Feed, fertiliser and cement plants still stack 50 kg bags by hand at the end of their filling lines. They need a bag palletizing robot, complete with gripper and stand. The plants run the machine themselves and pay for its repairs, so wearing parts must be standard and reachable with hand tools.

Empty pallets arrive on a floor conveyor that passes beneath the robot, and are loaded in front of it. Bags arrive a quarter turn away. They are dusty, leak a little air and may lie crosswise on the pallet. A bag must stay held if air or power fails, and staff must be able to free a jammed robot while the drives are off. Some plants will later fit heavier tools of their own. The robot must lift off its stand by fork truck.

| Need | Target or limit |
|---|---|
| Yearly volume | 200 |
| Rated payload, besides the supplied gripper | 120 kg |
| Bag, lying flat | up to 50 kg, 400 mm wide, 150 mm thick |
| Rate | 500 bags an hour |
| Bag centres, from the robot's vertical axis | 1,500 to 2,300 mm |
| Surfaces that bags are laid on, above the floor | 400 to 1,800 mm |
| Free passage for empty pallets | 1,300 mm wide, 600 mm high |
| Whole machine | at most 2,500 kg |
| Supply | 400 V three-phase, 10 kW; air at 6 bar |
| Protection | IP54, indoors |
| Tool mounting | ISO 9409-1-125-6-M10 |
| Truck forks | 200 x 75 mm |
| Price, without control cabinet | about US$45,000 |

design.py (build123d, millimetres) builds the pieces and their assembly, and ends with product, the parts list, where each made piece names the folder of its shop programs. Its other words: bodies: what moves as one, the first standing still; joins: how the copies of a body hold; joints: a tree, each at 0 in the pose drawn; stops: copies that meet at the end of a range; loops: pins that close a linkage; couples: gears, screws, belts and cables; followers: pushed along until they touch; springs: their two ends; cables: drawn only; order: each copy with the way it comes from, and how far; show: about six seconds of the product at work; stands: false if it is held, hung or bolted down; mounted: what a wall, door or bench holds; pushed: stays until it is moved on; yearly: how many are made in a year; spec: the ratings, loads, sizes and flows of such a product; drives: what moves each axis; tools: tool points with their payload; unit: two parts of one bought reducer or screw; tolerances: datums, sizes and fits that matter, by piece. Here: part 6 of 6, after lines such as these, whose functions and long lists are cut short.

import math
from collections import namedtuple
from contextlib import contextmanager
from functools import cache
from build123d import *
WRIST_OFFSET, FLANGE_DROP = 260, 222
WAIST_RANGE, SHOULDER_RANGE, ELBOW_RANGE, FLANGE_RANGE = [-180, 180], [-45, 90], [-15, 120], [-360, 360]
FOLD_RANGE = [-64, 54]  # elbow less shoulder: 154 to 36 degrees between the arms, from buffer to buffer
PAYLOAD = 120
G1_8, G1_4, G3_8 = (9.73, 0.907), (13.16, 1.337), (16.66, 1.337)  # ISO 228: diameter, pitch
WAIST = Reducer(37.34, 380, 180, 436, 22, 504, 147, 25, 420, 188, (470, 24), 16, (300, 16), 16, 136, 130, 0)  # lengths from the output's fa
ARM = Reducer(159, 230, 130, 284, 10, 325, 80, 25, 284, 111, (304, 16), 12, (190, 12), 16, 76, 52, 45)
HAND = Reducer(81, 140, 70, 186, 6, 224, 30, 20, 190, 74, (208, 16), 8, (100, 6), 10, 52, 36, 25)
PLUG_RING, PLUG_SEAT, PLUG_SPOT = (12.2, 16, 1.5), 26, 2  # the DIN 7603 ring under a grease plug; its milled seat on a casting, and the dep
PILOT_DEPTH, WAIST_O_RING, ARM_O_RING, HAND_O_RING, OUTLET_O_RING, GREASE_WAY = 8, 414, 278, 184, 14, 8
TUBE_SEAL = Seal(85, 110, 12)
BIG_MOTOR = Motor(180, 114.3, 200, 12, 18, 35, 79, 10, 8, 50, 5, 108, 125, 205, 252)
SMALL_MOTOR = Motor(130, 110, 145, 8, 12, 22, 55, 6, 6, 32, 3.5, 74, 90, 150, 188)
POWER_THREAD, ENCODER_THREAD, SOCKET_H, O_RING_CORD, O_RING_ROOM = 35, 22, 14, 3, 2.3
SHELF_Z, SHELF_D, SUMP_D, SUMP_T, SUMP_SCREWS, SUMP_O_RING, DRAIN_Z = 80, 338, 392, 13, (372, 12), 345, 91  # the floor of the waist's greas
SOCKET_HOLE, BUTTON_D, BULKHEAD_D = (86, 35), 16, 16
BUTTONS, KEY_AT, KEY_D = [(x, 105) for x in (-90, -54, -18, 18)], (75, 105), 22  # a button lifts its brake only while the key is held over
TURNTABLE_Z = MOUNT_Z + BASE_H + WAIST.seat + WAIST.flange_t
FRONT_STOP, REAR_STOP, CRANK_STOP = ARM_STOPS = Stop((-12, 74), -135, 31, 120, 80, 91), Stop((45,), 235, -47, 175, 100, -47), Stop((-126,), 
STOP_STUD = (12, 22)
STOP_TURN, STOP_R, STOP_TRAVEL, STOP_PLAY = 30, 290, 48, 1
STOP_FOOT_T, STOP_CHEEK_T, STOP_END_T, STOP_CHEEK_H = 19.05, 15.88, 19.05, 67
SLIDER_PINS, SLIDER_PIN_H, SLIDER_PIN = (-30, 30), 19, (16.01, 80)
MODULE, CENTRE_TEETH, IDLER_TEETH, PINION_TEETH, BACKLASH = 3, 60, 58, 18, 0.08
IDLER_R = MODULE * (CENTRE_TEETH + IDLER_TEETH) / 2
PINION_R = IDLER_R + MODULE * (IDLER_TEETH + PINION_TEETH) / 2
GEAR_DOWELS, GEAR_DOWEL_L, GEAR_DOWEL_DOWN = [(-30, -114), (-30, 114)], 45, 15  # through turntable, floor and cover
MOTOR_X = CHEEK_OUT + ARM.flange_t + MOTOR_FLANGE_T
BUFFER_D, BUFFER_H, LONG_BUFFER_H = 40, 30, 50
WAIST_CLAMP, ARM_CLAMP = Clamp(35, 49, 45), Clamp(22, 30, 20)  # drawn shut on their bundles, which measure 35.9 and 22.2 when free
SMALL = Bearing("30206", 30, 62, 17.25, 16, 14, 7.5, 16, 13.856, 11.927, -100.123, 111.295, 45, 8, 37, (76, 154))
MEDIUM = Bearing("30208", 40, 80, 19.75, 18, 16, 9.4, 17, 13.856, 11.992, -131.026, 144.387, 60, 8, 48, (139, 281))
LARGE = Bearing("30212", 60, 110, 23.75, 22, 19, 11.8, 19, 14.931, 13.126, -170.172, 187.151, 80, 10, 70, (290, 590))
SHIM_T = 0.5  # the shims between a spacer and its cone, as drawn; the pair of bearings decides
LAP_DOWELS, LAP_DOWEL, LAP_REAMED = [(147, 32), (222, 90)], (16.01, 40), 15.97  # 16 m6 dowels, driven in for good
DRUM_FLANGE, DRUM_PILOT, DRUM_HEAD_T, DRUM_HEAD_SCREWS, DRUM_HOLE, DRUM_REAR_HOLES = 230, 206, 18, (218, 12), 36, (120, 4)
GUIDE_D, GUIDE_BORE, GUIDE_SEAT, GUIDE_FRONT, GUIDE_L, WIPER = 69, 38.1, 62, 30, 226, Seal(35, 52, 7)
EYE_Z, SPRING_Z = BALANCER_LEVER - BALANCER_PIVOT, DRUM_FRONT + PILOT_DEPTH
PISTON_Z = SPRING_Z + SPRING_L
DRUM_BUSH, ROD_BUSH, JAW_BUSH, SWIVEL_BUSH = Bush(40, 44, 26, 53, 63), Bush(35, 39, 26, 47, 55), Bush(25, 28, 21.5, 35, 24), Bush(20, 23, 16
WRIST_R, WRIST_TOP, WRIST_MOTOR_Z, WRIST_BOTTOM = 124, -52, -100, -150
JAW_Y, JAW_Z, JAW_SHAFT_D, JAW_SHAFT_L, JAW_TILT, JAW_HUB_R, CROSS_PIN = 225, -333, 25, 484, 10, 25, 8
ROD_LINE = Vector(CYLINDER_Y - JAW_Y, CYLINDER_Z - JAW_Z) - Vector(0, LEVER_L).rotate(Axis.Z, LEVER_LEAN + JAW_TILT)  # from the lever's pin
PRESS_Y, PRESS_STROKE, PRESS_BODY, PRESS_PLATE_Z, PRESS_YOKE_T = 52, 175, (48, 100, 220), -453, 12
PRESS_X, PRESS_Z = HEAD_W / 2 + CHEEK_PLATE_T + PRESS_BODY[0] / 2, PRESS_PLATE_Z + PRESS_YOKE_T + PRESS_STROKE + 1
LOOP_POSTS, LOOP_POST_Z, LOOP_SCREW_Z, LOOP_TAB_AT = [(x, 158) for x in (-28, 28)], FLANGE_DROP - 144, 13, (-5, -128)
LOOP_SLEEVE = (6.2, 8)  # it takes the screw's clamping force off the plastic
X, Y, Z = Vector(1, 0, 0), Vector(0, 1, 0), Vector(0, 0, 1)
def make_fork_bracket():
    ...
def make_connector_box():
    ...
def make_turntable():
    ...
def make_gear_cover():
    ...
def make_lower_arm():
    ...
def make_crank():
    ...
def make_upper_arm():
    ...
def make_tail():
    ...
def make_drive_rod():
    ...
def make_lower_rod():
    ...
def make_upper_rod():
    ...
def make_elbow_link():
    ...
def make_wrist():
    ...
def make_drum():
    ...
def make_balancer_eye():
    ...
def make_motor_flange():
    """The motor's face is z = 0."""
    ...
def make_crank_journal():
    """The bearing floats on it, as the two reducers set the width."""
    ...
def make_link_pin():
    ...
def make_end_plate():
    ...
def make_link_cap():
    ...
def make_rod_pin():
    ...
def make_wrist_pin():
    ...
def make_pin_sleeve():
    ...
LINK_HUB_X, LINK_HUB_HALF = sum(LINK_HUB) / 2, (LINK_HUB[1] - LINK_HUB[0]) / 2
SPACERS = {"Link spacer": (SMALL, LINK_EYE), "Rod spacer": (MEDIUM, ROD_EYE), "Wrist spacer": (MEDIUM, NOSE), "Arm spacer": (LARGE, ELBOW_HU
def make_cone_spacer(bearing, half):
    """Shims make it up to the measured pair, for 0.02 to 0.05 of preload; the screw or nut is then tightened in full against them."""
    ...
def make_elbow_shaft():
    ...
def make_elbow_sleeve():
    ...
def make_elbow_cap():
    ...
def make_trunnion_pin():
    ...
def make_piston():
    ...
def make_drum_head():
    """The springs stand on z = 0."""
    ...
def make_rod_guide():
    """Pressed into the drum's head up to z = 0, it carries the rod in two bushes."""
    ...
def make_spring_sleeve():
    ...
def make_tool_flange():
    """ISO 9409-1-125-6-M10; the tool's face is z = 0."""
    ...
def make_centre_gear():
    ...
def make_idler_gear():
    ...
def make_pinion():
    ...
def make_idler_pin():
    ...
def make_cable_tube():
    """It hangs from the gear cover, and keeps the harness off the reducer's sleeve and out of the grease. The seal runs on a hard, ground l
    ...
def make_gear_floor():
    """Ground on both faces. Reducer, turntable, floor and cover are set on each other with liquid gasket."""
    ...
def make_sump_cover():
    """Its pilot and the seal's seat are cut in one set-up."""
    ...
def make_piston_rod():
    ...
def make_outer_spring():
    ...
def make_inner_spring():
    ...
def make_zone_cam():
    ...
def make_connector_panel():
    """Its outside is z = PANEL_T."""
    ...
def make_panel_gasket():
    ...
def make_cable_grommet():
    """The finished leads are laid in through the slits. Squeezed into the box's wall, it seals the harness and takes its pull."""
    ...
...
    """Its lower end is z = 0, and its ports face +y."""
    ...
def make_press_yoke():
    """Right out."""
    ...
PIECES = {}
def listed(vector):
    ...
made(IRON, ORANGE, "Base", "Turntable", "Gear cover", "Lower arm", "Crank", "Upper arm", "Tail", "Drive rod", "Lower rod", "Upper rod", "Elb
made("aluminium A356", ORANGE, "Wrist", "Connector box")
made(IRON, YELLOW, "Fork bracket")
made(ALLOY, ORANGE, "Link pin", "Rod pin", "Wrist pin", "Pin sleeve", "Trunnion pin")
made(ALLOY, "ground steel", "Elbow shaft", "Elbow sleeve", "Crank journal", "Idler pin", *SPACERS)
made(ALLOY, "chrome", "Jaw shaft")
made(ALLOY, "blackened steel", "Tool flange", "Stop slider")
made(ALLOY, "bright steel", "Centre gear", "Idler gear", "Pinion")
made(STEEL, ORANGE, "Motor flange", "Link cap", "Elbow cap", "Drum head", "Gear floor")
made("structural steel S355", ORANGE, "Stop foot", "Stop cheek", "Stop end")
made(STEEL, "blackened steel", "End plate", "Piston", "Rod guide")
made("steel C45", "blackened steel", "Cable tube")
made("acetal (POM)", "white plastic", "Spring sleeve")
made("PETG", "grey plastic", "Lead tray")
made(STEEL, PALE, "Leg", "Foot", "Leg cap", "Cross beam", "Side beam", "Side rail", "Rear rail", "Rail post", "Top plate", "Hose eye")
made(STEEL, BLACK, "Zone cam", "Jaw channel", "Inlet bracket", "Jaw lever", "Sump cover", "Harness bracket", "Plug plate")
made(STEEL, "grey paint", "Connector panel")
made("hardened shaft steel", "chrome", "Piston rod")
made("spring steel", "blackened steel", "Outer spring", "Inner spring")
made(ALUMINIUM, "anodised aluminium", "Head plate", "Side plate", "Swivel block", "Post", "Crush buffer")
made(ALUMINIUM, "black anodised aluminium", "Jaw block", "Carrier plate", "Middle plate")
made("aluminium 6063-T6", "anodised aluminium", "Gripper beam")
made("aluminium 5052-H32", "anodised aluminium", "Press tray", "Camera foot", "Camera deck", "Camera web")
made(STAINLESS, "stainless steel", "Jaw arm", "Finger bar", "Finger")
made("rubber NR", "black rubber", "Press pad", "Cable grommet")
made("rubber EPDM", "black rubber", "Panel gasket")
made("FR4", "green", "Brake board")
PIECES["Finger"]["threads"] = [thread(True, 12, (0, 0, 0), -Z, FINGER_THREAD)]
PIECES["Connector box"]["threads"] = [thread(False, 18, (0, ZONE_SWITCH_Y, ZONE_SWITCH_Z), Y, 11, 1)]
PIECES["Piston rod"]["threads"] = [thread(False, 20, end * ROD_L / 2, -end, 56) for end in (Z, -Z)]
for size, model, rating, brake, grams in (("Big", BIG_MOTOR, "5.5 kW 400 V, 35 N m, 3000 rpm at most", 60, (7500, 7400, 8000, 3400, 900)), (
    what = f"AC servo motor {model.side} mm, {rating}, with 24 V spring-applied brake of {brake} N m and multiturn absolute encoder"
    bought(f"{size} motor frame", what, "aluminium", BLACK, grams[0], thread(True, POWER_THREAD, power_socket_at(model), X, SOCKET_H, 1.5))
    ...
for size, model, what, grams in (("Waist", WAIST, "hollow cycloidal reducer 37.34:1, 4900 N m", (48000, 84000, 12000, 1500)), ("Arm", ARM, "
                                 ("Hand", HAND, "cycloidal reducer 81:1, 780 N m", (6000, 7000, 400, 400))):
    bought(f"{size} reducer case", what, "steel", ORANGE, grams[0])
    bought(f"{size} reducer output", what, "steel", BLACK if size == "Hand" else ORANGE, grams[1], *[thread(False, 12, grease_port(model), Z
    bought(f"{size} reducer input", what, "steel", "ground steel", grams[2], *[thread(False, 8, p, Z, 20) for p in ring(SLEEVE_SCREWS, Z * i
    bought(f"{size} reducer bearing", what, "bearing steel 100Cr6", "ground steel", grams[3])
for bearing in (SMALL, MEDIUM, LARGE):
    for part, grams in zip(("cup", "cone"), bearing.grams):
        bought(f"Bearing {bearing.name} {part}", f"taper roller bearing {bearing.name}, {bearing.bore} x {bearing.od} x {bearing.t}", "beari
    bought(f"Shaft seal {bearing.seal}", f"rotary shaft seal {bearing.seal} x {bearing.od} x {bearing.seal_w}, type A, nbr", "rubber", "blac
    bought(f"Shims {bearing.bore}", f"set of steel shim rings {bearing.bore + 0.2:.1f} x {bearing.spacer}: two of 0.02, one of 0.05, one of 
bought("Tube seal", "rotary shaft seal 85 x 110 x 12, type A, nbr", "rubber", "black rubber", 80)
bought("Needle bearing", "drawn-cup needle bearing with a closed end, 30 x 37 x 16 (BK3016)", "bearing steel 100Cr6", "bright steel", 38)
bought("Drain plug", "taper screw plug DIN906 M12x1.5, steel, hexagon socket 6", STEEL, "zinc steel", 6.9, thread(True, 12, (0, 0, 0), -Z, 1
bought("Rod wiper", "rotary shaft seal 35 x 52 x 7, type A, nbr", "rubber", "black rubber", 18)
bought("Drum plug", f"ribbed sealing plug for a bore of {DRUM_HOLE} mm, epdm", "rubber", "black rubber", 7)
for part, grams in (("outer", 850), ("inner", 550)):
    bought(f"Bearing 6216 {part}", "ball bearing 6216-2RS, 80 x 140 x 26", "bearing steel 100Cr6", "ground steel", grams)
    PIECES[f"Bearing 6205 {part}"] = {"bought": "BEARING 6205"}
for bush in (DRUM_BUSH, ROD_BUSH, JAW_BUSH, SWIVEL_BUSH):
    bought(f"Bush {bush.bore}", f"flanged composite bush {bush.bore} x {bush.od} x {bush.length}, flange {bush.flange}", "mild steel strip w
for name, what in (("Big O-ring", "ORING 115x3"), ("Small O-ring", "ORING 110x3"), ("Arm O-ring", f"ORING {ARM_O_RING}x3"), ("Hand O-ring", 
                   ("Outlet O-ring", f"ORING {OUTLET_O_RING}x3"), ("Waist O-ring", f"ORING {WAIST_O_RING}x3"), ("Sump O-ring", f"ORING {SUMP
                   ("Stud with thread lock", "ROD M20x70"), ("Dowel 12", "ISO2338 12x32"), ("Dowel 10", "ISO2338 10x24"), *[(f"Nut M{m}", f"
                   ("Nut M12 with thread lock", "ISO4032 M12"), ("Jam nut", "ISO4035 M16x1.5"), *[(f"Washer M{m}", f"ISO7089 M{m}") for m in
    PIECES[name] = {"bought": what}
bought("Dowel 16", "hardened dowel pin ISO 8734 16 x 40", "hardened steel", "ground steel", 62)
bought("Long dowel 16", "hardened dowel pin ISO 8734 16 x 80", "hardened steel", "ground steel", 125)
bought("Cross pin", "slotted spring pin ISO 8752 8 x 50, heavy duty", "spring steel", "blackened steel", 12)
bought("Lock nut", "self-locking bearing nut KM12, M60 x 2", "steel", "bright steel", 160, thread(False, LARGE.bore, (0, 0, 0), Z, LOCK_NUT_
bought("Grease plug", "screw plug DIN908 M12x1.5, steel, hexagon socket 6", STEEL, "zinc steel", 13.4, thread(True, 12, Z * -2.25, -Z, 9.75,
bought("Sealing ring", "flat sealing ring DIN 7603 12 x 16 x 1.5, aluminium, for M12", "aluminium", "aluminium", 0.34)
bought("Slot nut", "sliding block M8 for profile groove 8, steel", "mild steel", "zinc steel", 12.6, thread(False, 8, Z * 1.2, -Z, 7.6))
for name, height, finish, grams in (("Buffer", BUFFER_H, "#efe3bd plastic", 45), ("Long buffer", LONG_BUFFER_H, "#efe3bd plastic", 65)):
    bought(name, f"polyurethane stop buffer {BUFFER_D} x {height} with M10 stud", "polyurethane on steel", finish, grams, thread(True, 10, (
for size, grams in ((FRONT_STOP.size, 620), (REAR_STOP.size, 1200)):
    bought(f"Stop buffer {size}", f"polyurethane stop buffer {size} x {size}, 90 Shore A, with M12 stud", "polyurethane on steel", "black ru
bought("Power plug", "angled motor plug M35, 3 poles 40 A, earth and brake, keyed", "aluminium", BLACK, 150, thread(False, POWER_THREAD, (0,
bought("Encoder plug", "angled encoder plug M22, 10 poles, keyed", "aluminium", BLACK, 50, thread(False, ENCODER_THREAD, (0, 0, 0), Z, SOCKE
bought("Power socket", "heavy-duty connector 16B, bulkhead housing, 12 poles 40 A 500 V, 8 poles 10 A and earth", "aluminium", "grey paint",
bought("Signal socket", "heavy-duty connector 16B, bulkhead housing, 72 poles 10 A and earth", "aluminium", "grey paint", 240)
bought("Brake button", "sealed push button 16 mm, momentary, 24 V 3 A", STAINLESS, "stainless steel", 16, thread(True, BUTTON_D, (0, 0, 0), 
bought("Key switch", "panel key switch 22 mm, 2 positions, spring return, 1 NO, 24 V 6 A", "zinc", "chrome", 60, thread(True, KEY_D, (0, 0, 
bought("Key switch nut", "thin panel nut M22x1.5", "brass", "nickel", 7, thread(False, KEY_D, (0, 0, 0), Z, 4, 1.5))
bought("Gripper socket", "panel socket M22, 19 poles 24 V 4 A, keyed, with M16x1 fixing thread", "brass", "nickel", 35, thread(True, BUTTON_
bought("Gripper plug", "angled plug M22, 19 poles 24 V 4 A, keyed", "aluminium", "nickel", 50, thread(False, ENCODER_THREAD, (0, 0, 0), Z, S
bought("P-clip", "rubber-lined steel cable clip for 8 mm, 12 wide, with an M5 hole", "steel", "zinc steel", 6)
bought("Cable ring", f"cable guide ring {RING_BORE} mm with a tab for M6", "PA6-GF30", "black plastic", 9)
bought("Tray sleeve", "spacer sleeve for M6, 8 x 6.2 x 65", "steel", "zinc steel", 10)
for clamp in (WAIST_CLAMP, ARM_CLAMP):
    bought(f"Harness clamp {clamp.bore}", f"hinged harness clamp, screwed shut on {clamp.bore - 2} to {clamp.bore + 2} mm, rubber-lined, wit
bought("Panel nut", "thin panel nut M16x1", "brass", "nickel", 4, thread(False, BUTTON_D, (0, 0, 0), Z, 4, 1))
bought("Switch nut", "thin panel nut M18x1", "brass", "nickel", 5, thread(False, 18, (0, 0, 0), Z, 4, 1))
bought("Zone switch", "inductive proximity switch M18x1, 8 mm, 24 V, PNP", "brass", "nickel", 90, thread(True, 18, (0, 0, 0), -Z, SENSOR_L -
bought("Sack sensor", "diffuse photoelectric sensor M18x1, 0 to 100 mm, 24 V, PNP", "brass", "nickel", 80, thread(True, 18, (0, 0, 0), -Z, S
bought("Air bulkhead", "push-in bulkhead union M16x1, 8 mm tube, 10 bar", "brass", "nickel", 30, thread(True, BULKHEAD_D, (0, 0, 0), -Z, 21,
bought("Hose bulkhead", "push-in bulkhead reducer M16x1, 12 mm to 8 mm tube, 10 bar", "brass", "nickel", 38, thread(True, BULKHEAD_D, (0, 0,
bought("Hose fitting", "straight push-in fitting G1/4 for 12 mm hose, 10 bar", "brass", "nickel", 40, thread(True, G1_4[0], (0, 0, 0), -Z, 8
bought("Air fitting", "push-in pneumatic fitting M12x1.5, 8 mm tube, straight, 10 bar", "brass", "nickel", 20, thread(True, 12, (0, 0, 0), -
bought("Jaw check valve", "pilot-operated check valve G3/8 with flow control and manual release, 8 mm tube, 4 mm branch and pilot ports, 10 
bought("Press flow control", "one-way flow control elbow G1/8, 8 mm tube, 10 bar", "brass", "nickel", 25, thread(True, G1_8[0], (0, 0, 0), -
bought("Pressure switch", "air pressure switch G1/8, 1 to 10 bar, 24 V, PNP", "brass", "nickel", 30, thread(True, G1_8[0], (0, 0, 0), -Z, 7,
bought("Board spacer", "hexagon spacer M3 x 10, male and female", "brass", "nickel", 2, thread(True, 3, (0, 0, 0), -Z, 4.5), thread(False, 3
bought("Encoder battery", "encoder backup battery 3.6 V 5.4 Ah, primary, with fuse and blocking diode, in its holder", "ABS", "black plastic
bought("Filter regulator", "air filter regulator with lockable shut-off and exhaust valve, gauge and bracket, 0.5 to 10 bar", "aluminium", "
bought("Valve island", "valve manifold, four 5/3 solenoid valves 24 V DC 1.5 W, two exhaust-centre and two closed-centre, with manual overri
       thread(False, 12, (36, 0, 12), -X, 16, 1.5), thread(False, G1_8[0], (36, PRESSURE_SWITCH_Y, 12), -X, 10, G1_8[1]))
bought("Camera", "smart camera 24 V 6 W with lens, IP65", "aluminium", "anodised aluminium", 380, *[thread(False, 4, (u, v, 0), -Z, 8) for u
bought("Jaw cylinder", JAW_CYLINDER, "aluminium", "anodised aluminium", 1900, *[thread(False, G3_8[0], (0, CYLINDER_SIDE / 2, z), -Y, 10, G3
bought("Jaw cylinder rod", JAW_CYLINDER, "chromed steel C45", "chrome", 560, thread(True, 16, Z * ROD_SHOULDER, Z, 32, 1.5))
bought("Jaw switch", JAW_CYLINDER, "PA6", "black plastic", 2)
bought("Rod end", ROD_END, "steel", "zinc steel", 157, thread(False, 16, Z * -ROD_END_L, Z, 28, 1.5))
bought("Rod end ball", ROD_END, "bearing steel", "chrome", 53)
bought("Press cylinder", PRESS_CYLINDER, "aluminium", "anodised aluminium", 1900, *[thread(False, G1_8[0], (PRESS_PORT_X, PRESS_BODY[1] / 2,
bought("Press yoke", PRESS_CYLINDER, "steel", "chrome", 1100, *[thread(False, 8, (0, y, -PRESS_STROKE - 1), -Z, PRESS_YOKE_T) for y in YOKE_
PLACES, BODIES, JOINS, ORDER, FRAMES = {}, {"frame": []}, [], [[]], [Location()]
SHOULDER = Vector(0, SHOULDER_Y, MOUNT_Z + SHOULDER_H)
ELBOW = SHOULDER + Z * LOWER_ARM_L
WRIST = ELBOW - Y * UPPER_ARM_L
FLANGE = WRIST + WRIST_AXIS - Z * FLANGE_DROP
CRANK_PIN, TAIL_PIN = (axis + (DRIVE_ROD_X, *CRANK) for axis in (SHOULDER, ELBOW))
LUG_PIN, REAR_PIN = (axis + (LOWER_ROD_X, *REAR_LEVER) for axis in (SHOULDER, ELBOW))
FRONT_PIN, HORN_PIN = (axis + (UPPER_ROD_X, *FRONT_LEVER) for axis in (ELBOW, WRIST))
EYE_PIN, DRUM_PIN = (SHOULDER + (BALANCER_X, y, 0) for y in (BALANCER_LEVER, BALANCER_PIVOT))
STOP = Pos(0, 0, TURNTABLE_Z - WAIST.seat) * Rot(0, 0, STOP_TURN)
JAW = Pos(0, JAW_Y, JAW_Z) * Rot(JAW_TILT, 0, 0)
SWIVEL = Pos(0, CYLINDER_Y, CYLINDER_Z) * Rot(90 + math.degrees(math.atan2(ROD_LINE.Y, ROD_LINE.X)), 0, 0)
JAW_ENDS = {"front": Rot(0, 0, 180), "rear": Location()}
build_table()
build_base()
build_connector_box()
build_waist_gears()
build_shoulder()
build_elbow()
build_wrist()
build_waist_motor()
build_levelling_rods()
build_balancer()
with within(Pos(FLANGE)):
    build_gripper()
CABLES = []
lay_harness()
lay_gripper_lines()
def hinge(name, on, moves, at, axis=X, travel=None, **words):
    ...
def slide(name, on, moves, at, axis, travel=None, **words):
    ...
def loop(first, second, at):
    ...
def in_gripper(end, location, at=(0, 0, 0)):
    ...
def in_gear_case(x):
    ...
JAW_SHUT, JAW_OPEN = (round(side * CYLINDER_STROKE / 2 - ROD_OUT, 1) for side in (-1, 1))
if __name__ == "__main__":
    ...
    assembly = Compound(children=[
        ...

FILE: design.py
        *[at * piece for piece in [make_dowel(*SLIDER_PIN)] for at in PLACES["Long dowel 16"]],  # Long dowel 16
        *[at * piece for piece in [make_cap_screw(16, 65)] for at in PLACES["Painted screw M16x65"]],  # Painted screw M16x65
        *[at * piece for piece in [make_cap_screw(16, 45)] for at in PLACES["Painted screw M16x45"]],  # Painted screw M16x45
        *[at * piece for piece in [make_turntable()] for at in PLACES["Turntable"]],  # Turntable
        *[at * piece for piece in [make_zone_cam()] for at in PLACES["Zone cam"]],  # Zone cam
        *[at * piece for piece in [make_cap_screw(8, 65)] for at in PLACES["Cap screw M8x65"]],  # Cap screw M8x65
        *[at * piece for piece in [make_nut(8)] for at in PLACES["Nut M8"]],  # Nut M8
        *[at * piece for piece in [make_buffer(BUFFER_H)] for at in PLACES["Buffer"]],  # Buffer
        *[at * piece for piece in [make_buffer(FRONT_STOP.size, FRONT_STOP.size, STOP_STUD)] for at in PLACES["Stop buffer 80"]],  # Stop buffer 80
        *[at * piece for piece in [make_buffer(REAR_STOP.size, REAR_STOP.size, STOP_STUD)] for at in PLACES["Stop buffer 100"]],  # Stop buffer 100
        *[at * piece for piece in [make_cap_screw(16, 160)] for at in PLACES["Cap screw M16x160"]],  # Cap screw M16x160
        *[at * piece for piece in [make_o_ring(SUMP_O_RING)] for at in PLACES["Sump O-ring"]],  # Sump O-ring
        *[at * piece for piece in [make_sump_cover()] for at in PLACES["Sump cover"]],  # Sump cover
        *[at * piece for piece in [make_cap_screw(8, 25)] for at in PLACES["Cap screw M8x25 with thread lock"]],  # Cap screw M8x25 with thread lock
        *[at * piece for piece in [make_taper_plug()] for at in PLACES["Drain plug"]],  # Drain plug
        *[at * piece for piece in [make_ring(21, 37, 3)] for at in PLACES["Washer M20"]],  # Washer M20
        *[at * piece for piece in [make_hexagon_bolt(20, 80)] for at in PLACES["Bolt M20x80"]],  # Bolt M20x80
        *[at * piece for piece in [make_nut(20)] for at in PLACES["Nut M20"]],  # Nut M20
        *[at * piece for piece in [make_fork_bracket()] for at in PLACES["Fork bracket"]],  # Fork bracket
        *[at * piece for piece in [make_cap_screw(16, 70)] for at in PLACES["Cap screw M16x70"]],  # Cap screw M16x70
        *[at * piece for piece in [make_connector_box()] for at in PLACES["Connector box"]],  # Connector box
        *[at * piece for piece in [make_cable_grommet()] for at in PLACES["Cable grommet"]],  # Cable grommet
        *[at * piece for piece in [make_sensor()] for at in PLACES["Zone switch"]],  # Zone switch
        *[at * piece for piece in [make_panel_nut(18)] for at in PLACES["Switch nut"]],  # Switch nut
        *[at * piece for piece in [make_cap_screw(10, 30)] for at in PLACES["Cap screw M10x30"]],  # Cap screw M10x30
        *[at * piece for piece in [make_panel_gasket()] for at in PLACES["Panel gasket"]],  # Panel gasket
        *[at * piece for piece in [make_connector_panel()] for at in PLACES["Connector panel"]],  # Connector panel
        *[at * piece for piece in [make_heavy_socket()] for at in PLACES["Power socket"]],  # Power socket
        *[at * piece for piece in [make_cap_screw(4, 10)] for at in PLACES["Cap screw M4x10 with thread lock"]],  # Cap screw M4x10 with thread lock
        *[at * piece for piece in [make_heavy_socket()] for at in PLACES["Signal socket"]],  # Signal socket
        *[at * piece for piece in [make_push_button()] for at in PLACES["Brake button"]],  # Brake button
        *[at * piece for piece in [make_key_switch()] for at in PLACES["Key switch"]],  # Key switch
        *[at * piece for piece in [make_panel_nut(KEY_D)] for at in PLACES["Key switch nut"]],  # Key switch nut
        *[at * piece for piece in [make_bulkhead(8)] for at in PLACES["Air bulkhead"]],  # Air bulkhead
        *[at * piece for piece in [make_panel_nut(BUTTON_D)] for at in PLACES["Panel nut"]],  # Panel nut
        *[at * piece for piece in [make_ring(6.4, 12, 1.6)] for at in PLACES["Washer M6"]],  # Washer M6
        *[at * piece for piece in [make_cap_screw(6, 16)] for at in PLACES["Cap screw M6x16"]],  # Cap screw M6x16
        *[at * piece for piece in [make_nut(6)] for at in PLACES["Nut M6"]],  # Nut M6
        *[at * piece for piece in [make_battery()] for at in PLACES["Encoder battery"]],  # Encoder battery
        *[at * piece for piece in [make_cap_screw(4, 8)] for at in PLACES["Cap screw M4x8"]],  # Cap screw M4x8
        *[at * piece for piece in [make_spacer()] for at in PLACES["Board spacer"]],  # Board spacer
        *[at * piece for piece in [make_brake_board()] for at in PLACES["Brake board"]],  # Brake board
        *[at * piece for piece in [make_cap_screw(3, 6)] for at in PLACES["Cap screw M3x6"]],  # Cap screw M3x6
        *[at * piece for piece in [make_cap_screw(6, 20)] for at in PLACES["Cap screw M6x20 with thread lock"]],  # Cap screw M6x20 with thread lock
        *[at * piece for piece in [make_gear_floor()] for at in PLACES["Gear floor"]],  # Gear floor
        *[at * piece for piece in [make_idler_pin()] for at in PLACES["Idler pin"]],  # Idler pin
        *[at * piece for piece in [make_needle_bearing()] for at in PLACES["Needle bearing"]],  # Needle bearing
        *[at * piece for piece in [make_dowel(10, GEAR_DOWEL_L)] for at in PLACES["Long dowel 10"]],  # Long dowel 10
        *[at * piece for piece in [make_centre_gear()] for at in PLACES["Centre gear"]],  # Centre gear
        *[at * piece for piece in [make_cap_screw(8, 35)] for at in PLACES["Cap screw M8x35"]],  # Cap screw M8x35
        *[at * piece for piece in [make_idler_gear()] for at in PLACES["Idler gear"]],  # Idler gear
        *[at * piece for piece in [make_ring(33.7, 52, 15)] for at in PLACES["Bearing 6205 outer"]],  # Bearing 6205 outer
        *[at * piece for piece in [make_ring(25, 33.6, 15)] for at in PLACES["Bearing 6205 inner"]],  # Bearing 6205 inner
        *[at * piece for piece in [make_gear_cover()] for at in PLACES["Gear cover"]],  # Gear cover
        *[at * piece for piece in [make_cap_screw(10, 60)] for at in PLACES["Cap screw M10x60"]],  # Cap screw M10x60
        *[at * piece for piece in [make_cap_screw(10, 40)] for at in PLACES["Cap screw M10x40"]],  # Cap screw M10x40
        *[at * piece for piece in [make_cable_tube()] for at in PLACES["Cable tube"]],  # Cable tube
        *[at * piece for piece in [make_shaft_seal(TUBE_SEAL)] for at in PLACES["Tube seal"]],  # Tube seal
        *[at * piece for piece in [make_ring(*PLUG_RING)] for at in PLACES["Sealing ring"]],  # Sealing ring
        *[at * piece for piece in [make_screw_plug()] for at in PLACES["Grease plug"]],  # Grease plug
        *[at * piece for piece in [make_harness_bracket()] for at in PLACES["Harness bracket"]],  # Harness bracket
        *[at * piece for piece in [make_harness_clamp(WAIST_CLAMP)] for at in PLACES["Harness clamp 35"]],  # Harness clamp 35
        *[at * piece for piece in [make_cap_screw(6, 16)] for at in PLACES["Cap screw M6x16 with thread lock"]],  # Cap screw M6x16 with thread lock
        *[at * piece for piece in [make_lower_arm()] for at in PLACES["Lower arm"]],  # Lower arm
        *[at * piece for piece in [make_harness_clamp(ARM_CLAMP)] for at in PLACES["Harness clamp 22"]],  # Harness clamp 22
        *[at * piece for piece in [make_countersunk_screw(6, 25)] for at in PLACES["Countersunk screw M6x25 with thread lock"]],  # Countersunk screw M6x25 with thread lock
        *[at * piece for piece in [make_cap_screw(8, 12)] for at in PLACES["Cap screw M8x12"]],  # Cap screw M8x12
        *[at * piece for piece in [make_ring(102.06, 140, 26)] for at in PLACES["Bearing 6216 outer"]],  # Bearing 6216 outer
        *[at * piece for piece in [make_ring(80, 102, 26)] for at in PLACES["Bearing 6216 inner"]],  # Bearing 6216 inner
        *[at * piece for piece in [make_crank()] for at in PLACES["Crank"]],  # Crank
        *[at * piece for piece in [make_crank_journal()] for at in PLACES["Crank journal"]],  # Crank journal
        *[at * piece for piece in [make_cap_screw(10, 70)] for at in PLACES["Cap screw M10x70"]],  # Cap screw M10x70
        *[at * piece for piece in [make_buffer(LONG_BUFFER_H)] for at in PLACES["Long buffer"]],  # Long buffer
        *[at * piece for piece in [make_balancer_eye()] for at in PLACES["Balancer eye"]],  # Balancer eye
        *[at * piece for piece in [make_taper_cup(SMALL)] for at in PLACES["Bearing 30206 cup"]],  # Bearing 30206 cup
        *[at * piece for piece in [make_taper_cone(SMALL)] for at in PLACES["Bearing 30206 cone"]],  # Bearing 30206 cone
        *[at * piece for piece in [make_cone_spacer(*SPACERS["Link spacer"])] for at in PLACES["Link spacer"]],  # Link spacer
        *[at * piece for piece in [make_ring(SMALL.bore + 0.2, SMALL.spacer, SHIM_T)] for at in PLACES["Shims 30"]],  # Shims 30
        *[at * piece for piece in [make_shaft_seal(SMALL)] for at in PLACES["Shaft seal 45"]],  # Shaft seal 45
        *[at * piece for piece in [make_link_pin()] for at in PLACES["Link pin"]],  # Link pin
        *[at * piece for piece in [make_countersunk_screw(6, 20)] for at in PLACES["Countersunk screw M6x20 with thread lock"]],  # Countersunk screw M6x20 with thread lock

        *[at * piece for piece in [make_end_plate()] for at in PLACES["End plate"]],  # End plate
        *[at * piece for piece in [make_countersunk_screw(10, 25)] for at in PLACES["Countersunk screw M10x25 with thread lock"]],  # Countersunk screw M10x25 with thread lock
        *[at * piece for piece in [make_link_cap()] for at in PLACES["Link cap"]],  # Link cap
        *[at * piece for piece in [make_countersunk_screw(6, 16)] for at in PLACES["Countersunk screw M6x16 with thread lock"]],  # Countersunk screw M6x16 with thread lock
        *[at * piece for piece in [make_o_ring(OUTLET_O_RING)] for at in PLACES["Outlet O-ring"]],  # Outlet O-ring
        *[at * piece for piece in [make_reducer_case(ARM)] for at in PLACES["Arm reducer case"]],  # Arm reducer case
        *[at * piece for piece in [make_reducer_output(ARM)] for at in PLACES["Arm reducer output"]],  # Arm reducer output
        *[at * piece for piece in [make_reducer_input(ARM, BIG_MOTOR)] for at in PLACES["Arm reducer input"]],  # Arm reducer input
        *[at * piece for piece in [make_reducer_bearing(ARM)] for at in PLACES["Arm reducer bearing"]],  # Arm reducer bearing
        *[at * piece for piece in [make_cap_screw(16, 100)] for at in PLACES["Cap screw M16x100 with thread lock"]],  # Cap screw M16x100 with thread lock
        *[at * piece for piece in [make_o_ring(ARM_O_RING)] for at in PLACES["Arm O-ring"]],  # Arm O-ring
        *[at * piece for piece in [make_motor_flange()] for at in PLACES["Motor flange"]],  # Motor flange
        *[at * piece for piece in [make_cap_screw(12, 70)] for at in PLACES["Painted screw M12x70"]],  # Painted screw M12x70
        *[at * piece for piece in [make_o_ring(115)] for at in PLACES["Big O-ring"]],  # Big O-ring
        *[at * piece for piece in [make_motor_frame(BIG_MOTOR)] for at in PLACES["Big motor frame"]],  # Big motor frame
        *[at * piece for piece in [make_motor_stator(BIG_MOTOR)] for at in PLACES["Big motor stator"]],  # Big motor stator
        *[at * piece for piece in [make_motor_brake(BIG_MOTOR)] for at in PLACES["Big motor brake"]],  # Big motor brake
        *[at * piece for piece in [make_motor_encoder(BIG_MOTOR)] for at in PLACES["Big motor encoder"]],  # Big motor encoder
        *[at * piece for piece in [make_motor_rotor(BIG_MOTOR)] for at in PLACES["Big motor rotor"]],  # Big motor rotor
        *[at * piece for piece in [make_key(BIG_MOTOR)] for at in PLACES["Big key"]],  # Big key
        *[at * piece for piece in [make_cap_screw(12, 30)] for at in PLACES["Cap screw M12x30"]],  # Cap screw M12x30
        *[at * piece for piece in [make_elbow_plug(POWER_THREAD)] for at in PLACES["Power plug"]],  # Power plug
        *[at * piece for piece in [make_elbow_plug(ENCODER_THREAD)] for at in PLACES["Encoder plug"]],  # Encoder plug
        *[at * piece for piece in [make_upper_arm()] for at in PLACES["Upper arm"]],  # Upper arm
        *[at * piece for piece in [make_cap_screw(8, 12)] for at in PLACES["Painted screw M8x12"]],  # Painted screw M8x12
        *[at * piece for piece in [make_tail()] for at in PLACES["Tail"]],  # Tail
        *[at * piece for piece in [make_cap_screw(20, 100)] for at in PLACES["Cap screw M20x100 with thread lock"]],  # Cap screw M20x100 with thread lock
        *[at * piece for piece in [make_dowel(*LAP_DOWEL)] for at in PLACES["Dowel 16"]],  # Dowel 16
        *[at * piece for piece in [make_taper_cup(LARGE)] for at in PLACES["Bearing 30212 cup"]],  # Bearing 30212 cup
        *[at * piece for piece in [make_taper_cone(LARGE)] for at in PLACES["Bearing 30212 cone"]],  # Bearing 30212 cone
        *[at * piece for piece in [make_shaft_seal(LARGE)] for at in PLACES["Shaft seal 80"]],  # Shaft seal 80
        *[at * piece for piece in [make_cone_spacer(*SPACERS["Arm spacer"])] for at in PLACES["Arm spacer"]],  # Arm spacer
        *[at * piece for piece in [make_ring(LARGE.bore + 0.2, LARGE.spacer, SHIM_T)] for at in PLACES["Shims 60"]],  # Shims 60
        *[at * piece for piece in [make_taper_cup(MEDIUM)] for at in PLACES["Bearing 30208 cup"]],  # Bearing 30208 cup
        *[at * piece for piece in [make_taper_cone(MEDIUM)] for at in PLACES["Bearing 30208 cone"]],  # Bearing 30208 cone
        *[at * piece for piece in [make_shaft_seal(MEDIUM)] for at in PLACES["Shaft seal 60"]],  # Shaft seal 60
        *[at * piece for piece in [make_cone_spacer(*SPACERS["Wrist spacer"])] for at in PLACES["Wrist spacer"]],  # Wrist spacer
        *[at * piece for piece in [make_ring(MEDIUM.bore + 0.2, MEDIUM.spacer, SHIM_T)] for at in PLACES["Shims 40"]],  # Shims 40
        *[at * piece for piece in [make_elbow_shaft()] for at in PLACES["Elbow shaft"]],  # Elbow shaft
        *[at * piece for piece in [make_elbow_cap()] for at in PLACES["Elbow cap"]],  # Elbow cap
        *[at * piece for piece in [make_countersunk_screw(8, 25)] for at in PLACES["Countersunk screw M8x25 with thread lock"]],  # Countersunk screw M8x25 with thread lock
        *[at * piece for piece in [make_elbow_sleeve()] for at in PLACES["Elbow sleeve"]],  # Elbow sleeve
        *[at * piece for piece in [make_elbow_link()] for at in PLACES["Elbow link"]],  # Elbow link
        *[at * piece for piece in [make_cone_spacer(*SPACERS["Elbow link spacer"])] for at in PLACES["Elbow link spacer"]],  # Elbow link spacer
        *[at * piece for piece in [make_lock_nut()] for at in PLACES["Lock nut"]],  # Lock nut
        *[at * piece for piece in [make_drive_rod()] for at in PLACES["Drive rod"]],  # Drive rod
        *[at * piece for piece in [make_cone_spacer(*SPACERS["Rod spacer"])] for at in PLACES["Rod spacer"]],  # Rod spacer
        *[at * piece for piece in [make_rod_pin()] for at in PLACES["Rod pin"]],  # Rod pin
        *[at * piece for piece in [make_pin_sleeve()] for at in PLACES["Pin sleeve"]],  # Pin sleeve
        *[at * piece for piece in [make_countersunk_screw(10, 35)] for at in PLACES["Countersunk screw M10x35 with thread lock"]],  # Countersunk screw M10x35 with thread lock
        *[at * piece for piece in [make_wrist()] for at in PLACES["Wrist"]],  # Wrist
        *[at * piece for piece in [make_reducer_case(HAND)] for at in PLACES["Hand reducer case"]],  # Hand reducer case
        *[at * piece for piece in [make_reducer_output(HAND)] for at in PLACES["Hand reducer output"]],  # Hand reducer output
        *[at * piece for piece in [make_reducer_input(HAND, SMALL_MOTOR)] for at in PLACES["Hand reducer input"]],  # Hand reducer input
        *[at * piece for piece in [make_reducer_bearing(HAND)] for at in PLACES["Hand reducer bearing"]],  # Hand reducer bearing
        *[at * piece for piece in [make_tool_flange()] for at in PLACES["Tool flange"]],  # Tool flange
        *[at * piece for piece in [make_cap_screw(10, 70)] for at in PLACES["Cap screw M10x70 with thread lock"]],  # Cap screw M10x70 with thread lock
        *[at * piece for piece in [make_o_ring(HAND_O_RING)] for at in PLACES["Hand O-ring"]],  # Hand O-ring
        *[at * piece for piece in [make_cap_screw(8, 35)] for at in PLACES["Painted screw M8x35"]],  # Painted screw M8x35
        *[at * piece for piece in [make_o_ring(110)] for at in PLACES["Small O-ring"]],  # Small O-ring
        *[at * piece for piece in [make_motor_frame(SMALL_MOTOR)] for at in PLACES["Small motor frame"]],  # Small motor frame
        *[at * piece for piece in [make_motor_stator(SMALL_MOTOR)] for at in PLACES["Small motor stator"]],  # Small motor stator
        *[at * piece for piece in [make_motor_brake(SMALL_MOTOR)] for at in PLACES["Small motor brake"]],  # Small motor brake
        *[at * piece for piece in [make_motor_encoder(SMALL_MOTOR)] for at in PLACES["Small motor encoder"]],  # Small motor encoder
        *[at * piece for piece in [make_motor_rotor(SMALL_MOTOR)] for at in PLACES["Small motor rotor"]],  # Small motor rotor
        *[at * piece for piece in [make_key(SMALL_MOTOR)] for at in PLACES["Small key"]],  # Small key
        *[at * piece for piece in [make_cap_screw(8, 25)] for at in PLACES["Cap screw M8x25"]],  # Cap screw M8x25
        *[at * piece for piece in [make_push_in_fitting(12, 8, 14, 21)] for at in PLACES["Air fitting"]],  # Air fitting
        *[at * piece for piece in [make_plug_plate()] for at in PLACES["Plug plate"]],  # Plug plate
        *[at * piece for piece in [make_gripper_socket()] for at in PLACES["Gripper socket"]],  # Gripper socket
        *[at * piece for piece in [make_p_clip()] for at in PLACES["P-clip"]],  # P-clip
        *[at * piece for piece in [make_cable_ring()] for at in PLACES["Cable ring"]],  # Cable ring
        *[at * piece for piece in [make_elbow_plug(ENCODER_THREAD)] for at in PLACES["Gripper plug"]],  # Gripper plug
        *[at * piece for piece in [make_lead_tray()] for at in PLACES["Lead tray"]],  # Lead tray
        *[at * piece for piece in [make_ring(*LOOP_SLEEVE, LOOP_POST_Z - LOOP_SCREW_Z)] for at in PLACES["Tray sleeve"]],  # Tray sleeve
        *[at * piece for piece in [make_cap_screw(6, 80)] for at in PLACES["Nylon patch screw M6x80"]],  # Nylon patch screw M6x80
        *[at * piece for piece in [make_cap_screw(5, 10)] for at in PLACES["Nylon patch screw M5x10"]],  # Nylon patch screw M5x10
        *[at * piece for piece in [make_wrist_pin()] for at in PLACES["Wrist pin"]],  # Wrist pin
        *[at * piece for piece in [make_pinion()] for at in PLACES["Pinion"]],  # Pinion
        *[at * piece for piece in [make_cap_screw(12, 45)] for at in PLACES["Cap screw M12x45 with thread lock"]],  # Cap screw M12x45 with thread lock
        *[at * piece for piece in [make_cap_screw(12, 35)] for at in PLACES["Cap screw M12x35"]],  # Cap screw M12x35
        *[at * piece for piece in [make_lower_rod()] for at in PLACES["Lower rod"]],  # Lower rod
        *[at * piece for piece in [make_upper_rod()] for at in PLACES["Upper rod"]],  # Upper rod
        *[at * piece for piece in [make_stud(20, 70)] for at in PLACES["Stud with thread lock"]],  # Stud with thread lock
        *[at * piece for piece in [make_piston_rod()] for at in PLACES["Piston rod"]],  # Piston rod
        *[at * piece for piece in [make_drum_head()] for at in PLACES["Drum head"]],  # Drum head
        *[at * piece for piece in [make_spring_sleeve()] for at in PLACES["Spring sleeve"]],  # Spring sleeve
        *[at * piece for piece in [make_rod_guide()] for at in PLACES["Rod guide"]],  # Rod guide
        *[at * piece for piece in [make_bush(ROD_BUSH)] for at in PLACES["Bush 35"]],  # Bush 35
        *[at * piece for piece in [make_shaft_seal(WIPER)] for at in PLACES["Rod wiper"]],  # Rod wiper
        *[at * piece for piece in [make_outer_spring()] for at in PLACES["Outer spring"]],  # Outer spring
        *[at * piece for piece in [make_inner_spring()] for at in PLACES["Inner spring"]],  # Inner spring
        *[at * piece for piece in [make_piston()] for at in PLACES["Piston"]],  # Piston
        *[at * piece for piece in [make_drum()] for at in PLACES["Balancer drum"]],  # Balancer drum
        *[at * piece for piece in [make_cap_screw(6, 30)] for at in PLACES["Painted screw M6x30"]],  # Painted screw M6x30
        *[at * piece for piece in [make_bush(DRUM_BUSH)] for at in PLACES["Bush 40"]],  # Bush 40
        *[at * piece for piece in [make_cap_screw(20, 65)] for at in PLACES["Cap screw M20x65 with thread lock"]],  # Cap screw M20x65 with thread lock
        *[at * piece for piece in [make_hole_plug(DRUM_HOLE)] for at in PLACES["Drum plug"]],  # Drum plug
        *[at * piece for piece in [make_trunnion_pin()] for at in PLACES["Trunnion pin"]],  # Trunnion pin
        *[at * piece for piece in [make_head_plate()] for at in PLACES["Head plate"]],  # Head plate
        *[at * piece for piece in [make_dowel(10, 24)] for at in PLACES["Dowel 10"]],  # Dowel 10
        *[at * piece for piece in [make_cap_screw(10, 35)] for at in PLACES["Cap screw M10x35"]],  # Cap screw M10x35
        *[at * piece for piece in [make_side_plate()] for at in PLACES["Side plate"]],  # Side plate
        *[at * piece for piece in [make_cap_screw(8, 30)] for at in PLACES["Cap screw M8x30 with thread lock"]],  # Cap screw M8x30 with thread lock
        *[at * piece for piece in [make_gripper_beam()] for at in PLACES["Gripper beam"]],  # Gripper beam
        *[at * piece for piece in [make_slot_nut()] for at in PLACES["Slot nut"]],  # Slot nut
        *[at * piece for piece in [make_ring(8.4, 16, 1.6)] for at in PLACES["Washer M8"]],  # Washer M8
        *[at * piece for piece in [make_valve_island()] for at in PLACES["Valve island"]],  # Valve island
        *[at * piece for piece in [make_cap_screw(6, 35)] for at in PLACES["Cap screw M6x35"]],  # Cap screw M6x35
        *[at * piece for piece in [make_pressure_switch()] for at in PLACES["Pressure switch"]],  # Pressure switch
        *[at * piece for piece in [make_jaw_channel()] for at in PLACES["Jaw channel"]],  # Jaw channel
        *[at * piece for piece in [make_jaw_block()] for at in PLACES["Jaw block"]],  # Jaw block
        *[at * piece for piece in [make_bush(JAW_BUSH)] for at in PLACES["Bush 25"]],  # Bush 25
        *[at * piece for piece in [make_cap_screw(10, 25)] for at in PLACES["Cap screw M10x25 with thread lock"]],  # Cap screw M10x25 with thread lock
        *[at * piece for piece in [make_jaw_lever()] for at in PLACES["Jaw lever"]],  # Jaw lever
        *[at * piece for piece in [make_jaw_shaft()] for at in PLACES["Jaw shaft"]],  # Jaw shaft
        *[at * piece for piece in [make_jaw_arm()] for at in PLACES["Jaw arm"]],  # Jaw arm
        *[at * piece for piece in [make_spring_pin(CROSS_PIN, 50)] for at in PLACES["Cross pin"]],  # Cross pin
        *[at * piece for piece in [make_finger_bar()] for at in PLACES["Finger bar"]],  # Finger bar
        *[at * piece for piece in [make_finger()] for at in PLACES["Finger"]],  # Finger
        *[at * piece for piece in [make_nut(12)] for at in PLACES["Nut M12 with thread lock"]],  # Nut M12 with thread lock
        *[at * piece for piece in [make_cap_screw(8, 40)] for at in PLACES["Cap screw M8x40 with thread lock"]],  # Cap screw M8x40 with thread lock
        *[at * piece for piece in [make_jaw_cylinder()] for at in PLACES["Jaw cylinder"]],  # Jaw cylinder
        *[at * piece for piece in [make_jaw_cylinder_rod()] for at in PLACES["Jaw cylinder rod"]],  # Jaw cylinder rod
        *[at * piece for piece in [make_jaw_switch()] for at in PLACES["Jaw switch"]],  # Jaw switch
        *[at * piece for piece in [make_nut(16, JAM_NUT_T)] for at in PLACES["Jam nut"]],  # Jam nut
        *[at * piece for piece in [make_rod_end()] for at in PLACES["Rod end"]],  # Rod end
        *[at * piece for piece in [make_rod_end_ball()] for at in PLACES["Rod end ball"]],  # Rod end ball
        *[at * piece for piece in [make_check_valve()] for at in PLACES["Jaw check valve"]],  # Jaw check valve
        *[at * piece for piece in [make_swivel_block()] for at in PLACES["Swivel block"]],  # Swivel block
        *[at * piece for piece in [make_bush(SWIVEL_BUSH)] for at in PLACES["Bush 20"]],  # Bush 20
        *[at * piece for piece in [make_ring(17, 30, 3)] for at in PLACES["Washer M16"]],  # Washer M16
        *[at * piece for piece in [make_cap_screw(16, 40)] for at in PLACES["Cap screw M16x40 with thread lock"]],  # Cap screw M16x40 with thread lock
        *[at * piece for piece in [make_cap_screw(8, 18)] for at in PLACES["Cap screw M8x18 with thread lock"]],  # Cap screw M8x18 with thread lock
        *[at * piece for piece in [make_press_cylinder()] for at in PLACES["Press cylinder"]],  # Press cylinder
        *[at * piece for piece in [make_press_yoke()] for at in PLACES["Press yoke"]],  # Press yoke
        *[at * piece for piece in [make_cap_screw(8, 60)] for at in PLACES["Cap screw M8x60"]],  # Cap screw M8x60
        *[at * piece for piece in [make_flow_control(G1_8[0])] for at in PLACES["Press flow control"]],  # Press flow control
        *[at * piece for piece in [make_carrier_plate()] for at in PLACES["Carrier plate"]],  # Carrier plate
        *[at * piece for piece in [make_post()] for at in PLACES["Post"]],  # Post
        *[at * piece for piece in [make_countersunk_screw(8, 25)] for at in PLACES["Flat screw M8x25 with thread lock"]],  # Flat screw M8x25 with thread lock
        *[at * piece for piece in [make_cap_screw(8, 20)] for at in PLACES["Cap screw M8x20 with thread lock"]],  # Cap screw M8x20 with thread lock
        *[at * piece for piece in [make_middle_plate()] for at in PLACES["Middle plate"]],  # Middle plate
        *[at * piece for piece in [make_press_tray()] for at in PLACES["Press tray"]],  # Press tray
        *[at * piece for piece in [make_press_pad()] for at in PLACES["Press pad"]],  # Press pad
        *[at * piece for piece in [make_sensor()] for at in PLACES["Sack sensor"]],  # Sack sensor
        *[at * piece for piece in [make_button_screw(8, 20)] for at in PLACES["Button screw M8x20 with thread lock"]],  # Button screw M8x20 with thread lock
        *[at * piece for piece in [make_inlet_bracket()] for at in PLACES["Inlet bracket"]],  # Inlet bracket
        *[at * piece for piece in [make_bulkhead(12)] for at in PLACES["Hose bulkhead"]],  # Hose bulkhead
        *[at * piece for piece in [make_cap_screw(8, 16)] for at in PLACES["Cap screw M8x16 with thread lock"]],  # Cap screw M8x16 with thread lock
        *[at * piece for piece in [make_camera_foot()] for at in PLACES["Camera foot"]],  # Camera foot
        *[at * piece for piece in [make_camera_deck()] for at in PLACES["Camera deck"]],  # Camera deck
        *[at * piece for piece in [make_camera_web()] for at in PLACES["Camera web"]],  # Camera web
        *[at * piece for piece in [make_camera()] for at in PLACES["Camera"]],  # Camera
        *[at * piece for piece in [make_cap_screw(4, 12)] for at in PLACES["Cap screw M4x12"]],  # Cap screw M4x12
    ])

product = {
    "name": "Four-axis bag palletizing robot",
    "yearly": 200,
    "pieces": PIECES,
    "bodies": BODIES,
    "joins": JOINS,

    "joints": [
        hinge("waist", "frame", "turntable", Z * TURNTABLE_Z, Z, WAIST_RANGE),
        # The next two ranges are not free of each other: the controller keeps their difference within FOLD_RANGE, and the gripper off the table
        hinge("shoulder", "turntable", "lower arm", SHOULDER, X, SHOULDER_RANGE, after={"elbow": 28}),
        hinge("elbow", "turntable", "crank", SHOULDER, X, ELBOW_RANGE, after={"shoulder": 47}),
        hinge("flange", "wrist", "gripper", FLANGE, Z, FLANGE_RANGE),
        hinge("upper arm pivot", "lower arm", "upper arm", ELBOW, X, FOLD_RANGE),
        hinge("wrist pivot", "upper arm", "wrist", WRIST),
        hinge("drive rod pivot", "crank", "drive rod", CRANK_PIN),
        hinge("link pivot", "lower arm", "elbow link", ELBOW + X * LINK_HUB_X),
        hinge("lower rod pivot", "turntable", "lower rod", LUG_PIN),
        hinge("upper rod pivot", "elbow link", "upper rod", FRONT_PIN),
        hinge("drum pivot", "turntable", "drum", DRUM_PIN),
        slide("balancer stroke", "drum", "piston", DRUM_PIN, -Y),
        slide("stop slider", "frame", "stop slider", (STOP * Pos(STOP_R, 0, STOP_FOOT_T + SLIDER_PIN_H)).position, Y.rotate(Axis.Z, STOP_TURN), [-STOP_TRAVEL, STOP_TRAVEL]),
        hinge("centre gear", "turntable", "centre gear", in_gear_case(0), Z),
        hinge("idler", "turntable", "idler", in_gear_case(IDLER_R), Z),
        hinge("waist rotor", "turntable", "waist rotor", in_gear_case(PINION_R), Z),
        hinge("shoulder rotor", "turntable", "shoulder rotor", SHOULDER + X * MOTOR_X),
        hinge("elbow rotor", "turntable", "elbow rotor", SHOULDER - X * MOTOR_X),
        hinge("flange rotor", "wrist", "flange rotor", FLANGE + Z * (FLANGE_DROP + WRIST_MOTOR_Z), Z),
        slide("press", "gripper", "press", FLANGE + (PRESS_X, PRESS_Y, PRESS_Z), Z, [0, PRESS_STROKE]),
        *[joint for end in JAW_ENDS for joint in (
            hinge(f"{end} jaw", "gripper", f"{end} jaw", in_gripper(end, JAW)),
            hinge(f"{end} swivel", "gripper", f"{end} cylinder", in_gripper(end, SWIVEL)),
            slide(f"{end} stroke", f"{end} cylinder", f"{end} piston", in_gripper(end, SWIVEL), in_gripper(end, SWIVEL, Z) - in_gripper(end, SWIVEL), [JAW_SHUT, JAW_OPEN], after={"press": PRESS_STROKE}))],
    ],
    "loops": [loop("drive rod", "upper arm", TAIL_PIN), loop("lower rod", "elbow link", REAR_PIN), loop("upper rod", "wrist", HORN_PIN), loop("piston", "lower arm", EYE_PIN),
              *[loop(f"{end} piston", f"{end} jaw", in_gripper(end, SWIVEL, Z * ROD_LINE.length)) for end in JAW_ENDS]],
    "stops": [{"joint": "stop slider", "at": at, "between": ["Stop slider-1", f"Crush buffer-{k}"]} for k, at in enumerate((STOP_TRAVEL, -STOP_TRAVEL), 1)],
    "followers": [{"joint": "stop slider", "between": ["Stop slider-1", "Turntable-1"], "pushed": True}],
    "couples": [
        {"follows": "centre gear", "drive": "waist", "ratio": -WAIST.ratio, "between": ["Waist reducer input-1", "Waist reducer output-1"], "unit": True},
        {"follows": "idler", "drive": "centre gear", "ratio": -CENTRE_TEETH / IDLER_TEETH, "between": ["Idler gear-1", "Centre gear-1"]},
        {"follows": "waist rotor", "drive": "idler", "ratio": -IDLER_TEETH / PINION_TEETH, "between": ["Pinion-1", "Idler gear-1"]},
        {"follows": "elbow rotor", "drive": "elbow", "ratio": ARM.ratio, "between": ["Arm reducer input-1", "Arm reducer output-1"], "unit": True},
        {"follows": "shoulder rotor", "drive": "shoulder", "ratio": ARM.ratio, "between": ["Arm reducer input-2", "Arm reducer output-2"], "unit": True},
        {"follows": "flange rotor", "drive": "flange", "ratio": HAND.ratio, "between": ["Hand reducer input-1", "Hand reducer output-1"], "unit": True},
    ],
    "springs": [{"copy": f"{name} spring-1", "from": ["drum", listed(DRUM_PIN + Y * SPRING_Z)], "to": ["piston", listed(DRUM_PIN + Y * PISTON_Z)]} for name in ("Outer", "Inner")],
    "drives": [  # motor torque x ratio x 0.8, or what the reducer bears; at full reach the shoulder holds 6,040 N m, of which the balancer takes 2,060, and the elbow 3,300
        {"joint": "waist", "by": ["Big motor stator-3", "Big motor rotor-3"], "rated": 3400, "peak": 9000, "speed": 140, "brake": True},
        {"joint": "elbow", "by": ["Big motor stator-1", "Big motor rotor-1"], "rated": 4400, "peak": 11000, "speed": 110, "brake": True},
        {"joint": "shoulder", "by": ["Big motor stator-2", "Big motor rotor-2"], "rated": 4400, "peak": 11000, "speed": 110, "brake": True},
        {"joint": "flange", "by": ["Small motor stator-1", "Small motor rotor-1"], "rated": 600, "peak": 1700, "speed": 290, "brake": True},
        {"joint": "press", "by": ["Press cylinder-1", "Press yoke-1"], "rated": 450, "peak": 590, "speed": 400},  # both press cylinders together, of which one is named
        *[{"joint": f"{end} stroke", "by": [f"Jaw cylinder-{k}", f"Jaw cylinder rod-{k}"], "rated": 1680, "peak": 1870, "speed": 200} for k, end in enumerate(JAW_ENDS, 1)],
    ],
    "tools": [{"on": "Tool flange-1", "at": listed(FLANGE), "payload_kg": PAYLOAD}],
    # Supply, from the control cabinet, which is left out, through the two heavy sockets on the base:
    #   400 V, from four servo drives with safe torque off, which the stop buttons cut: 36 A peak to each big motor (4 x 4 mm2), 14 A to the small one (4 x 1.5 mm2).
    #   24 V 5 A brake supply, fused on the brake board: the drives' brake relays and the four release buttons, behind the key switch, meet there, and go on in two cores of each motor lead (1 A each).
    #   A 24 V 7 Ah battery in the cabinet backs it, and a timer on the board lets the shoulder's and the elbow's buttons release in short pulses only.
    #   5 V 0.3 A from each drive to its encoder, and 3.6 V from the battery while the cabinet is off: the encoder leads, from the signal socket.
    #   24 V 2 A from the I/O card: the zone switch, and by the gripper's lead and plug the camera, the sack sensor, the two jaw switches and the pressure switch, which stops the robot under 4.5 bar.
    #   24 V 0.5 A through the stop circuit, in the same lead, to the four valves: on a stop they centre, and jaws and press stand still with their load.
    #   Air, 6 bar: shut-off valve and filter regulator, hose, valve island, cylinders. A piloted check valve in each port of the jaw cylinders traps their air when a hose bursts or the supply is vented,
    #   so the sack stays held. With the shut-off valve locked, their manual releases and the press valves' overrides vent the cylinders.
    #   Two spare lines run inside the arm, and are blanked at the wrist.
    #   Earth: from the power socket to the panel's stud and the base, and in a core of each motor lead.
    # The leads are robot cable for 360 degrees of twist a metre. A full turn of the flange rolls the bend of the gripper's lead 132 degrees round its tray.
    # The hose is the site's, and hangs outside: it follows about half a turn of the waist and of the flange, not the whole of their ranges. While it is fitted, the controller keeps both within that
    "cables": CABLES,
    "order": ORDER[0],
    "show": [
        {"move": {"shoulder": 42, "elbow": 72, "press": PRESS_STROKE, "front stroke": JAW_OPEN, "rear stroke": JAW_OPEN}, "seconds": 1.3},
        {"move": {"front stroke": JAW_SHUT, "rear stroke": JAW_SHUT}, "seconds": 0.4},
        {"move": {"press": 160}, "seconds": 0.2},
        {"move": {"shoulder": 5, "elbow": 20}, "seconds": 0.9},
        {"move": {"waist": 90, "flange": -90, "shoulder": 55, "elbow": 60}, "seconds": 1.4},
        {"move": {"front stroke": JAW_OPEN, "rear stroke": JAW_OPEN}, "seconds": 0.4},
        {"move": {"waist": 0, "flange": 0, "shoulder": 0, "elbow": 0, "press": 0, "front stroke": 0, "rear stroke": 0}, "seconds": 1.4},
    ],
    # Dowel holes are reamed through both pieces at assembly; the gear case's two in one pass through turntable, floor and cover.
    "tolerances": {"together": [["Top plate", "Base"], ["Upper arm", "Tail"], ["Turntable", "Gear floor"], ["Gear floor", "Gear cover"], ["Turntable", "Gear cover"]]},
    "stands": False,
    "mounted": [f"Foot-{k}" for k in range(1, 5)],  # by sixteen M20 floor anchors, which belong to the site
    "spec": {"grams": 2075000, "volts": 400, "watts": 10000, "ip": 54},
}
